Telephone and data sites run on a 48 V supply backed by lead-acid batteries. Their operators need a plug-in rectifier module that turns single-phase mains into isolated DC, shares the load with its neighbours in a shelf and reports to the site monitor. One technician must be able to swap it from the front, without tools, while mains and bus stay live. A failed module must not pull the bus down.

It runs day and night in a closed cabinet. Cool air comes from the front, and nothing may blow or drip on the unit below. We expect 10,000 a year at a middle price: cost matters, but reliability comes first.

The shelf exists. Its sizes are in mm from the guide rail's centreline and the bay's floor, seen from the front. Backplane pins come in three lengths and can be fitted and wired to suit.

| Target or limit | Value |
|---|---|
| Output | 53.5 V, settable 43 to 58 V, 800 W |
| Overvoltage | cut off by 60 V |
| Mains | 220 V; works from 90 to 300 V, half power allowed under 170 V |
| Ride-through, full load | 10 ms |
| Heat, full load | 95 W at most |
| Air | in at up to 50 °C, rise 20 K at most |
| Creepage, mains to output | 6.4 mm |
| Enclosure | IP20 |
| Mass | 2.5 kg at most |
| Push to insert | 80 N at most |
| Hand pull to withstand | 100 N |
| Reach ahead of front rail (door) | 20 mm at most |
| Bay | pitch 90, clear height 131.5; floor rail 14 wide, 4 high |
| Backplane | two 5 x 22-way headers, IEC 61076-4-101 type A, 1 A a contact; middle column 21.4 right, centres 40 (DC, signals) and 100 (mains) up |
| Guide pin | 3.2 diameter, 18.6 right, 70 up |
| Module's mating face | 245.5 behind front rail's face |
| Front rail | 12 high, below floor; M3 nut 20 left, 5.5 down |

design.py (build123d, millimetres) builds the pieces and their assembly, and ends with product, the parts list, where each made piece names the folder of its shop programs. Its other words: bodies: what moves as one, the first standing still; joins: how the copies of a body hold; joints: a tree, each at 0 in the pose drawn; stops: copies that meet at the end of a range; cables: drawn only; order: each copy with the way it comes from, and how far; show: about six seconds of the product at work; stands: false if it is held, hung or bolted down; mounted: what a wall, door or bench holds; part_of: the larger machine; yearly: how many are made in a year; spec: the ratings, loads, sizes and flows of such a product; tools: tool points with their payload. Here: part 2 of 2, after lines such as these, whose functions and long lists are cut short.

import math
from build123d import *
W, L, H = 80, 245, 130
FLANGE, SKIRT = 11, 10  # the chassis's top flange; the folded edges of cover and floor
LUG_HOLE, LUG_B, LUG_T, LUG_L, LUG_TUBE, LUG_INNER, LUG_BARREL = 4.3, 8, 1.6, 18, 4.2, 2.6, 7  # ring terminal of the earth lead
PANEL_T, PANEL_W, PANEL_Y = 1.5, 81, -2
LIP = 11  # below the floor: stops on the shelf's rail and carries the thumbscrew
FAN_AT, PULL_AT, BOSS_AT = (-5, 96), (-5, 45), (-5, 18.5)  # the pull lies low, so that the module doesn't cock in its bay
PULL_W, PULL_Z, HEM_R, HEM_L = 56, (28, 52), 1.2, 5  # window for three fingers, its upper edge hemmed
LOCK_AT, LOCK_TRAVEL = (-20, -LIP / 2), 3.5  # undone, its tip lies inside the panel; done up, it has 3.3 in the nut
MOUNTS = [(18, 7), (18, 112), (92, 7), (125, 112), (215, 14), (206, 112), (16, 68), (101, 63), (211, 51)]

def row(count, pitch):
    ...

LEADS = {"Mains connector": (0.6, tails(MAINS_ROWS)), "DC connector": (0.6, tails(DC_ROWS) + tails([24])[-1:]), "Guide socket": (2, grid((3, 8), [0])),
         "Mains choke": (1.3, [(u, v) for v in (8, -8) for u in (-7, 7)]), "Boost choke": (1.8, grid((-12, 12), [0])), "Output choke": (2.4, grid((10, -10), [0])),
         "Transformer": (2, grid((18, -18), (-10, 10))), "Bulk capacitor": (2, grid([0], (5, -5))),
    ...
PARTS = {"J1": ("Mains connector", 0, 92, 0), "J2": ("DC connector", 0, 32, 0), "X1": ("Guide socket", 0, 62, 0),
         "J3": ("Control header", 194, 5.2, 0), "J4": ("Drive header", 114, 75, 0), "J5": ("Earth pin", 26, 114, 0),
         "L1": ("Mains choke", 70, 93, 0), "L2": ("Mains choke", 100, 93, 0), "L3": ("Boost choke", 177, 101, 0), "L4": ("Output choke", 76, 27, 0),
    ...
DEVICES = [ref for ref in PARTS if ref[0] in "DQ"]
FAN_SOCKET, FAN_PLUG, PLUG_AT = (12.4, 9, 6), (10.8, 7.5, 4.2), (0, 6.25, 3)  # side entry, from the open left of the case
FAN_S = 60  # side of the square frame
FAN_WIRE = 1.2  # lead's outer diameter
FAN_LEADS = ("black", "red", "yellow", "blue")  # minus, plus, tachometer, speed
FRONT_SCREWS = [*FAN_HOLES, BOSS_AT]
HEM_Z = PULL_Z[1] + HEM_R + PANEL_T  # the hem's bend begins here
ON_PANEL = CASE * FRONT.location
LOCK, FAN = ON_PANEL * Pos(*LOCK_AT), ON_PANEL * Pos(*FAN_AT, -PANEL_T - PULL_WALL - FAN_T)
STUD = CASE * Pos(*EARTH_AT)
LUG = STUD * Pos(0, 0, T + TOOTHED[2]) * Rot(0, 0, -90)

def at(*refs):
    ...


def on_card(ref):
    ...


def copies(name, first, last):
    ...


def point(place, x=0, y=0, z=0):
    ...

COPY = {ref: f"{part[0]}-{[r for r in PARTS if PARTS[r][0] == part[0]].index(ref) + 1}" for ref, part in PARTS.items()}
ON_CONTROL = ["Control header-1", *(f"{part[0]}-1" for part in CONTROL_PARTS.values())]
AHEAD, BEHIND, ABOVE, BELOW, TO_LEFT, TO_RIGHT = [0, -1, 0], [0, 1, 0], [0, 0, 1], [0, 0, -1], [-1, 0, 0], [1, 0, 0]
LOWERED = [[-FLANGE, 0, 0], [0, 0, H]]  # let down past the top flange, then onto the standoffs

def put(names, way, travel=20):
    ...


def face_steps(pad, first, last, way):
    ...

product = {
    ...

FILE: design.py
    # Liner, labels and bumper are self-adhesive; standoffs and stud are clinched. The case screws' serrations bond cover and panel to the earthed chassis.
    "joins": [["Ferrule-1", "Front panel-1", "stake"], ["Label-1", "Cover-1", "glue"], ["Test seal-1", "Cover-1", "glue"],
              ["Liner-1", "Chassis-1", "glue"], ["Bumper-1", "Control board-1", "glue"], ["Fan plug-1", "Fan header-1", "press"], ["Drive header-1", "Drive board-1", "solder"],
              *[[name, "Control board-1", "solder"] for name in ON_CONTROL],
              *[[name, "Chassis-1", "press"] for name in [*copies("Standoff", 1, len(MOUNTS)), "Earth stud-1"]],
              *[[name, "Main board-1", "solder"] for name in COPY.values()],
              *[[COPY[ref], "Main board-1", "glue"] for ref in PARTS if ref[0] in "LTC"]],  # the heavy parts are bedded in silicone as well
    "joints": [{"name": "lock", "type": "turn-slide", "on": "case", "moves": "screw", "at": point(LOCK), "axis": BEHIND, "range": [0, LOCK_TRAVEL]},
               {"name": "fan", "type": "hinge", "on": "case", "moves": "rotor", "at": point(FAN), "axis": AHEAD}],
    "stops": [{"joint": "lock.slide", "at": LOCK_TRAVEL, "between": ["Thumbscrew-1", "Ferrule-1"]}],
    "cables": [*[{"d": FAN_WIRE, "finish": f"{colour} plastic", "through": [
                    ["case", point(FAN, s * FAN_WIRE, -FAN_S / 2 - 3, FAN_WIRE / 2), BELOW], ["case", point(FAN, s * FAN_WIRE - FAN_S / 2 + 3, -FAN_S, FAN_WIRE / 2), BELOW],
                    ["case", point(on_card("J2") * Pos(PLUG_AT), s * 2.5, FAN_PLUG[1] / 2), TO_RIGHT]]} for s, colour in zip(row(len(FAN_LEADS), 1), FAN_LEADS)],
               {"d": 3.4, "finish": "green plastic", "through": [  # the earth lead, 2.5 mm2
                    ["case", point(at("J5")[0], z=LUG_BARREL), TO_LEFT], ["case", point(STUD, LUG_L, 0, H / 2), BELOW],
                    ["case", point(LUG, 1.5 * LUG_L, LUG_B, LUG_L), BELOW], ["case", point(LUG, LUG_L - LUG_B / 2, 0, LUG_TUBE / 2), BEHIND]]}],
    "order": [
        {"put": ["Chassis-1"]}, put(copies("Standoff", 1, len(MOUNTS)), TO_RIGHT), put(["Earth stud-1"], BELOW), {"put": ["Liner-1"], "path": LOWERED},
        # a jig with the board's hole pattern holds the devices' leads while their screws are tightened
        {"group": "primary sink", "steps": [{"put": ["Heat sink-1"]}, *face_steps("Long thermal pad-1", 1, 4, ABOVE), *face_steps("Thermal pad-1", 5, 6, BELOW),
                                            *[put([name], BELOW) for name in ("Thermostat-1", "Spring washer-23", "Short screw-1")]]},
        {"group": "secondary sink", "steps": [{"put": ["Heat sink-2"]}, *face_steps("Thermal pad-2", 7, 9, BELOW)]},
        {"group": "control card", "steps": [{"put": ["Control board-1"]}, put(ON_CONTROL, ABOVE), put(["Bumper-1"], BELOW)]},
        {"group": "drive card", "steps": [{"put": ["Drive board-1"]}, put(["Drive header-1"], ABOVE)]},
        {"group": "power board", "steps": [
            {"put": ["Main board-1"]}, put(["@primary sink"], TO_LEFT, 70), put(["@secondary sink"], TO_LEFT, 70),
            put(copies("Spring washer", 10, 13), TO_RIGHT), put(copies("Sink screw", 1, 4), TO_RIGHT),
            put([name for ref, name in COPY.items() if ref not in DEVICES + ["SW1", "J3", "J4"]], TO_LEFT, 70),
            put(["@control card"], TO_LEFT, 70), put(["@drive card"], TO_LEFT, 70)]},
        {"put": ["@power board"], "path": LOWERED}, put(copies("Spring washer", 14, 22), TO_LEFT, 90), put(copies("Board screw", 1, len(MOUNTS)), TO_LEFT, 90),
        *[put([name], ABOVE, H) for name in ("Toothed washer-1", "Earth lug-1", "Earth nut-1")],
        {"group": "front", "steps": [
            {"put": ["Front panel-1"]}, put(["Ferrule-1", "Thumbscrew-1"], AHEAD), put(["Finger pull-1"], BEHIND, 40),
            put(["Fan frame-1", "Fan rotor-1", "Fan leads-1"], BEHIND, 40), put(copies("Panel screw", 1, len(FRONT_SCREWS)), AHEAD)]},
        put(["@front"], AHEAD, 40), put(copies("Case screw", 1, 2), TO_RIGHT), put(["Fan plug-1"], TO_LEFT, 40),
        {"put": ["Baffle-1"], "path": [[-3, 0, 0], [0, 0, SKIRT], [-W, 0, 0]]}, put(copies("Spring washer", 24, 26), TO_LEFT), put(copies("Short screw", 2, 4), TO_LEFT),
        put(["Cover-1"], BEHIND, 260), put(copies("Case screw", 3, 4), TO_RIGHT), put(copies("Case screw", 5, 6), ABOVE), put(copies("Case screw", 7, 11), TO_LEFT),
        put(["Label-1", "Test seal-1"], ABOVE)],
    "show": [{"move": {"lock.slide": LOCK_TRAVEL, "lock.turn": 360 * LOCK_TRAVEL / 0.5}, "seconds": 2.5}, {"light": True, "seconds": 0.5}, {"move": {"fan": 3600}, "seconds": 3, "steady": True}],
    "stands": False, "mounted": ["Chassis-1"], "part_of": "rectifier shelf",

    "spec": {"size": [None, PANEL_W, H + LIP], "volts": 220, "watts": 886, "ip": 20, "mates": [["Front panel-1", "fan 60 seat"], ["Thumbscrew-1", "M3"]],
             # Fingers go into the pull, but bear on the panel's hem
             "swap": {"pull": AHEAD, "grip": "Finger pull-1", "release": "lock", "tools": False, "undo": ["Thumbscrew-1"]},
             "air": {"in": AHEAD, "watts": 86, "rise": 15, "inlet": 50}, "live": {"Heat sink-1": 311},  # 886 W in, 800 W out; the primary sink is on the mains side
             "loads": [{"on": "Front panel-1", "newtons": 100, "way": AHEAD, "at": point(ON_PANEL, PULL_AT[0], HEM_Z, -2 * (PANEL_T + HEM_R))},  # a hand's pull
                       *[{"on": COPY[ref], "newtons": 0.75 * len(LEADS[PARTS[ref][0]][1]), "way": AHEAD} for ref in ("J1", "J2")]]},  # mating force
}
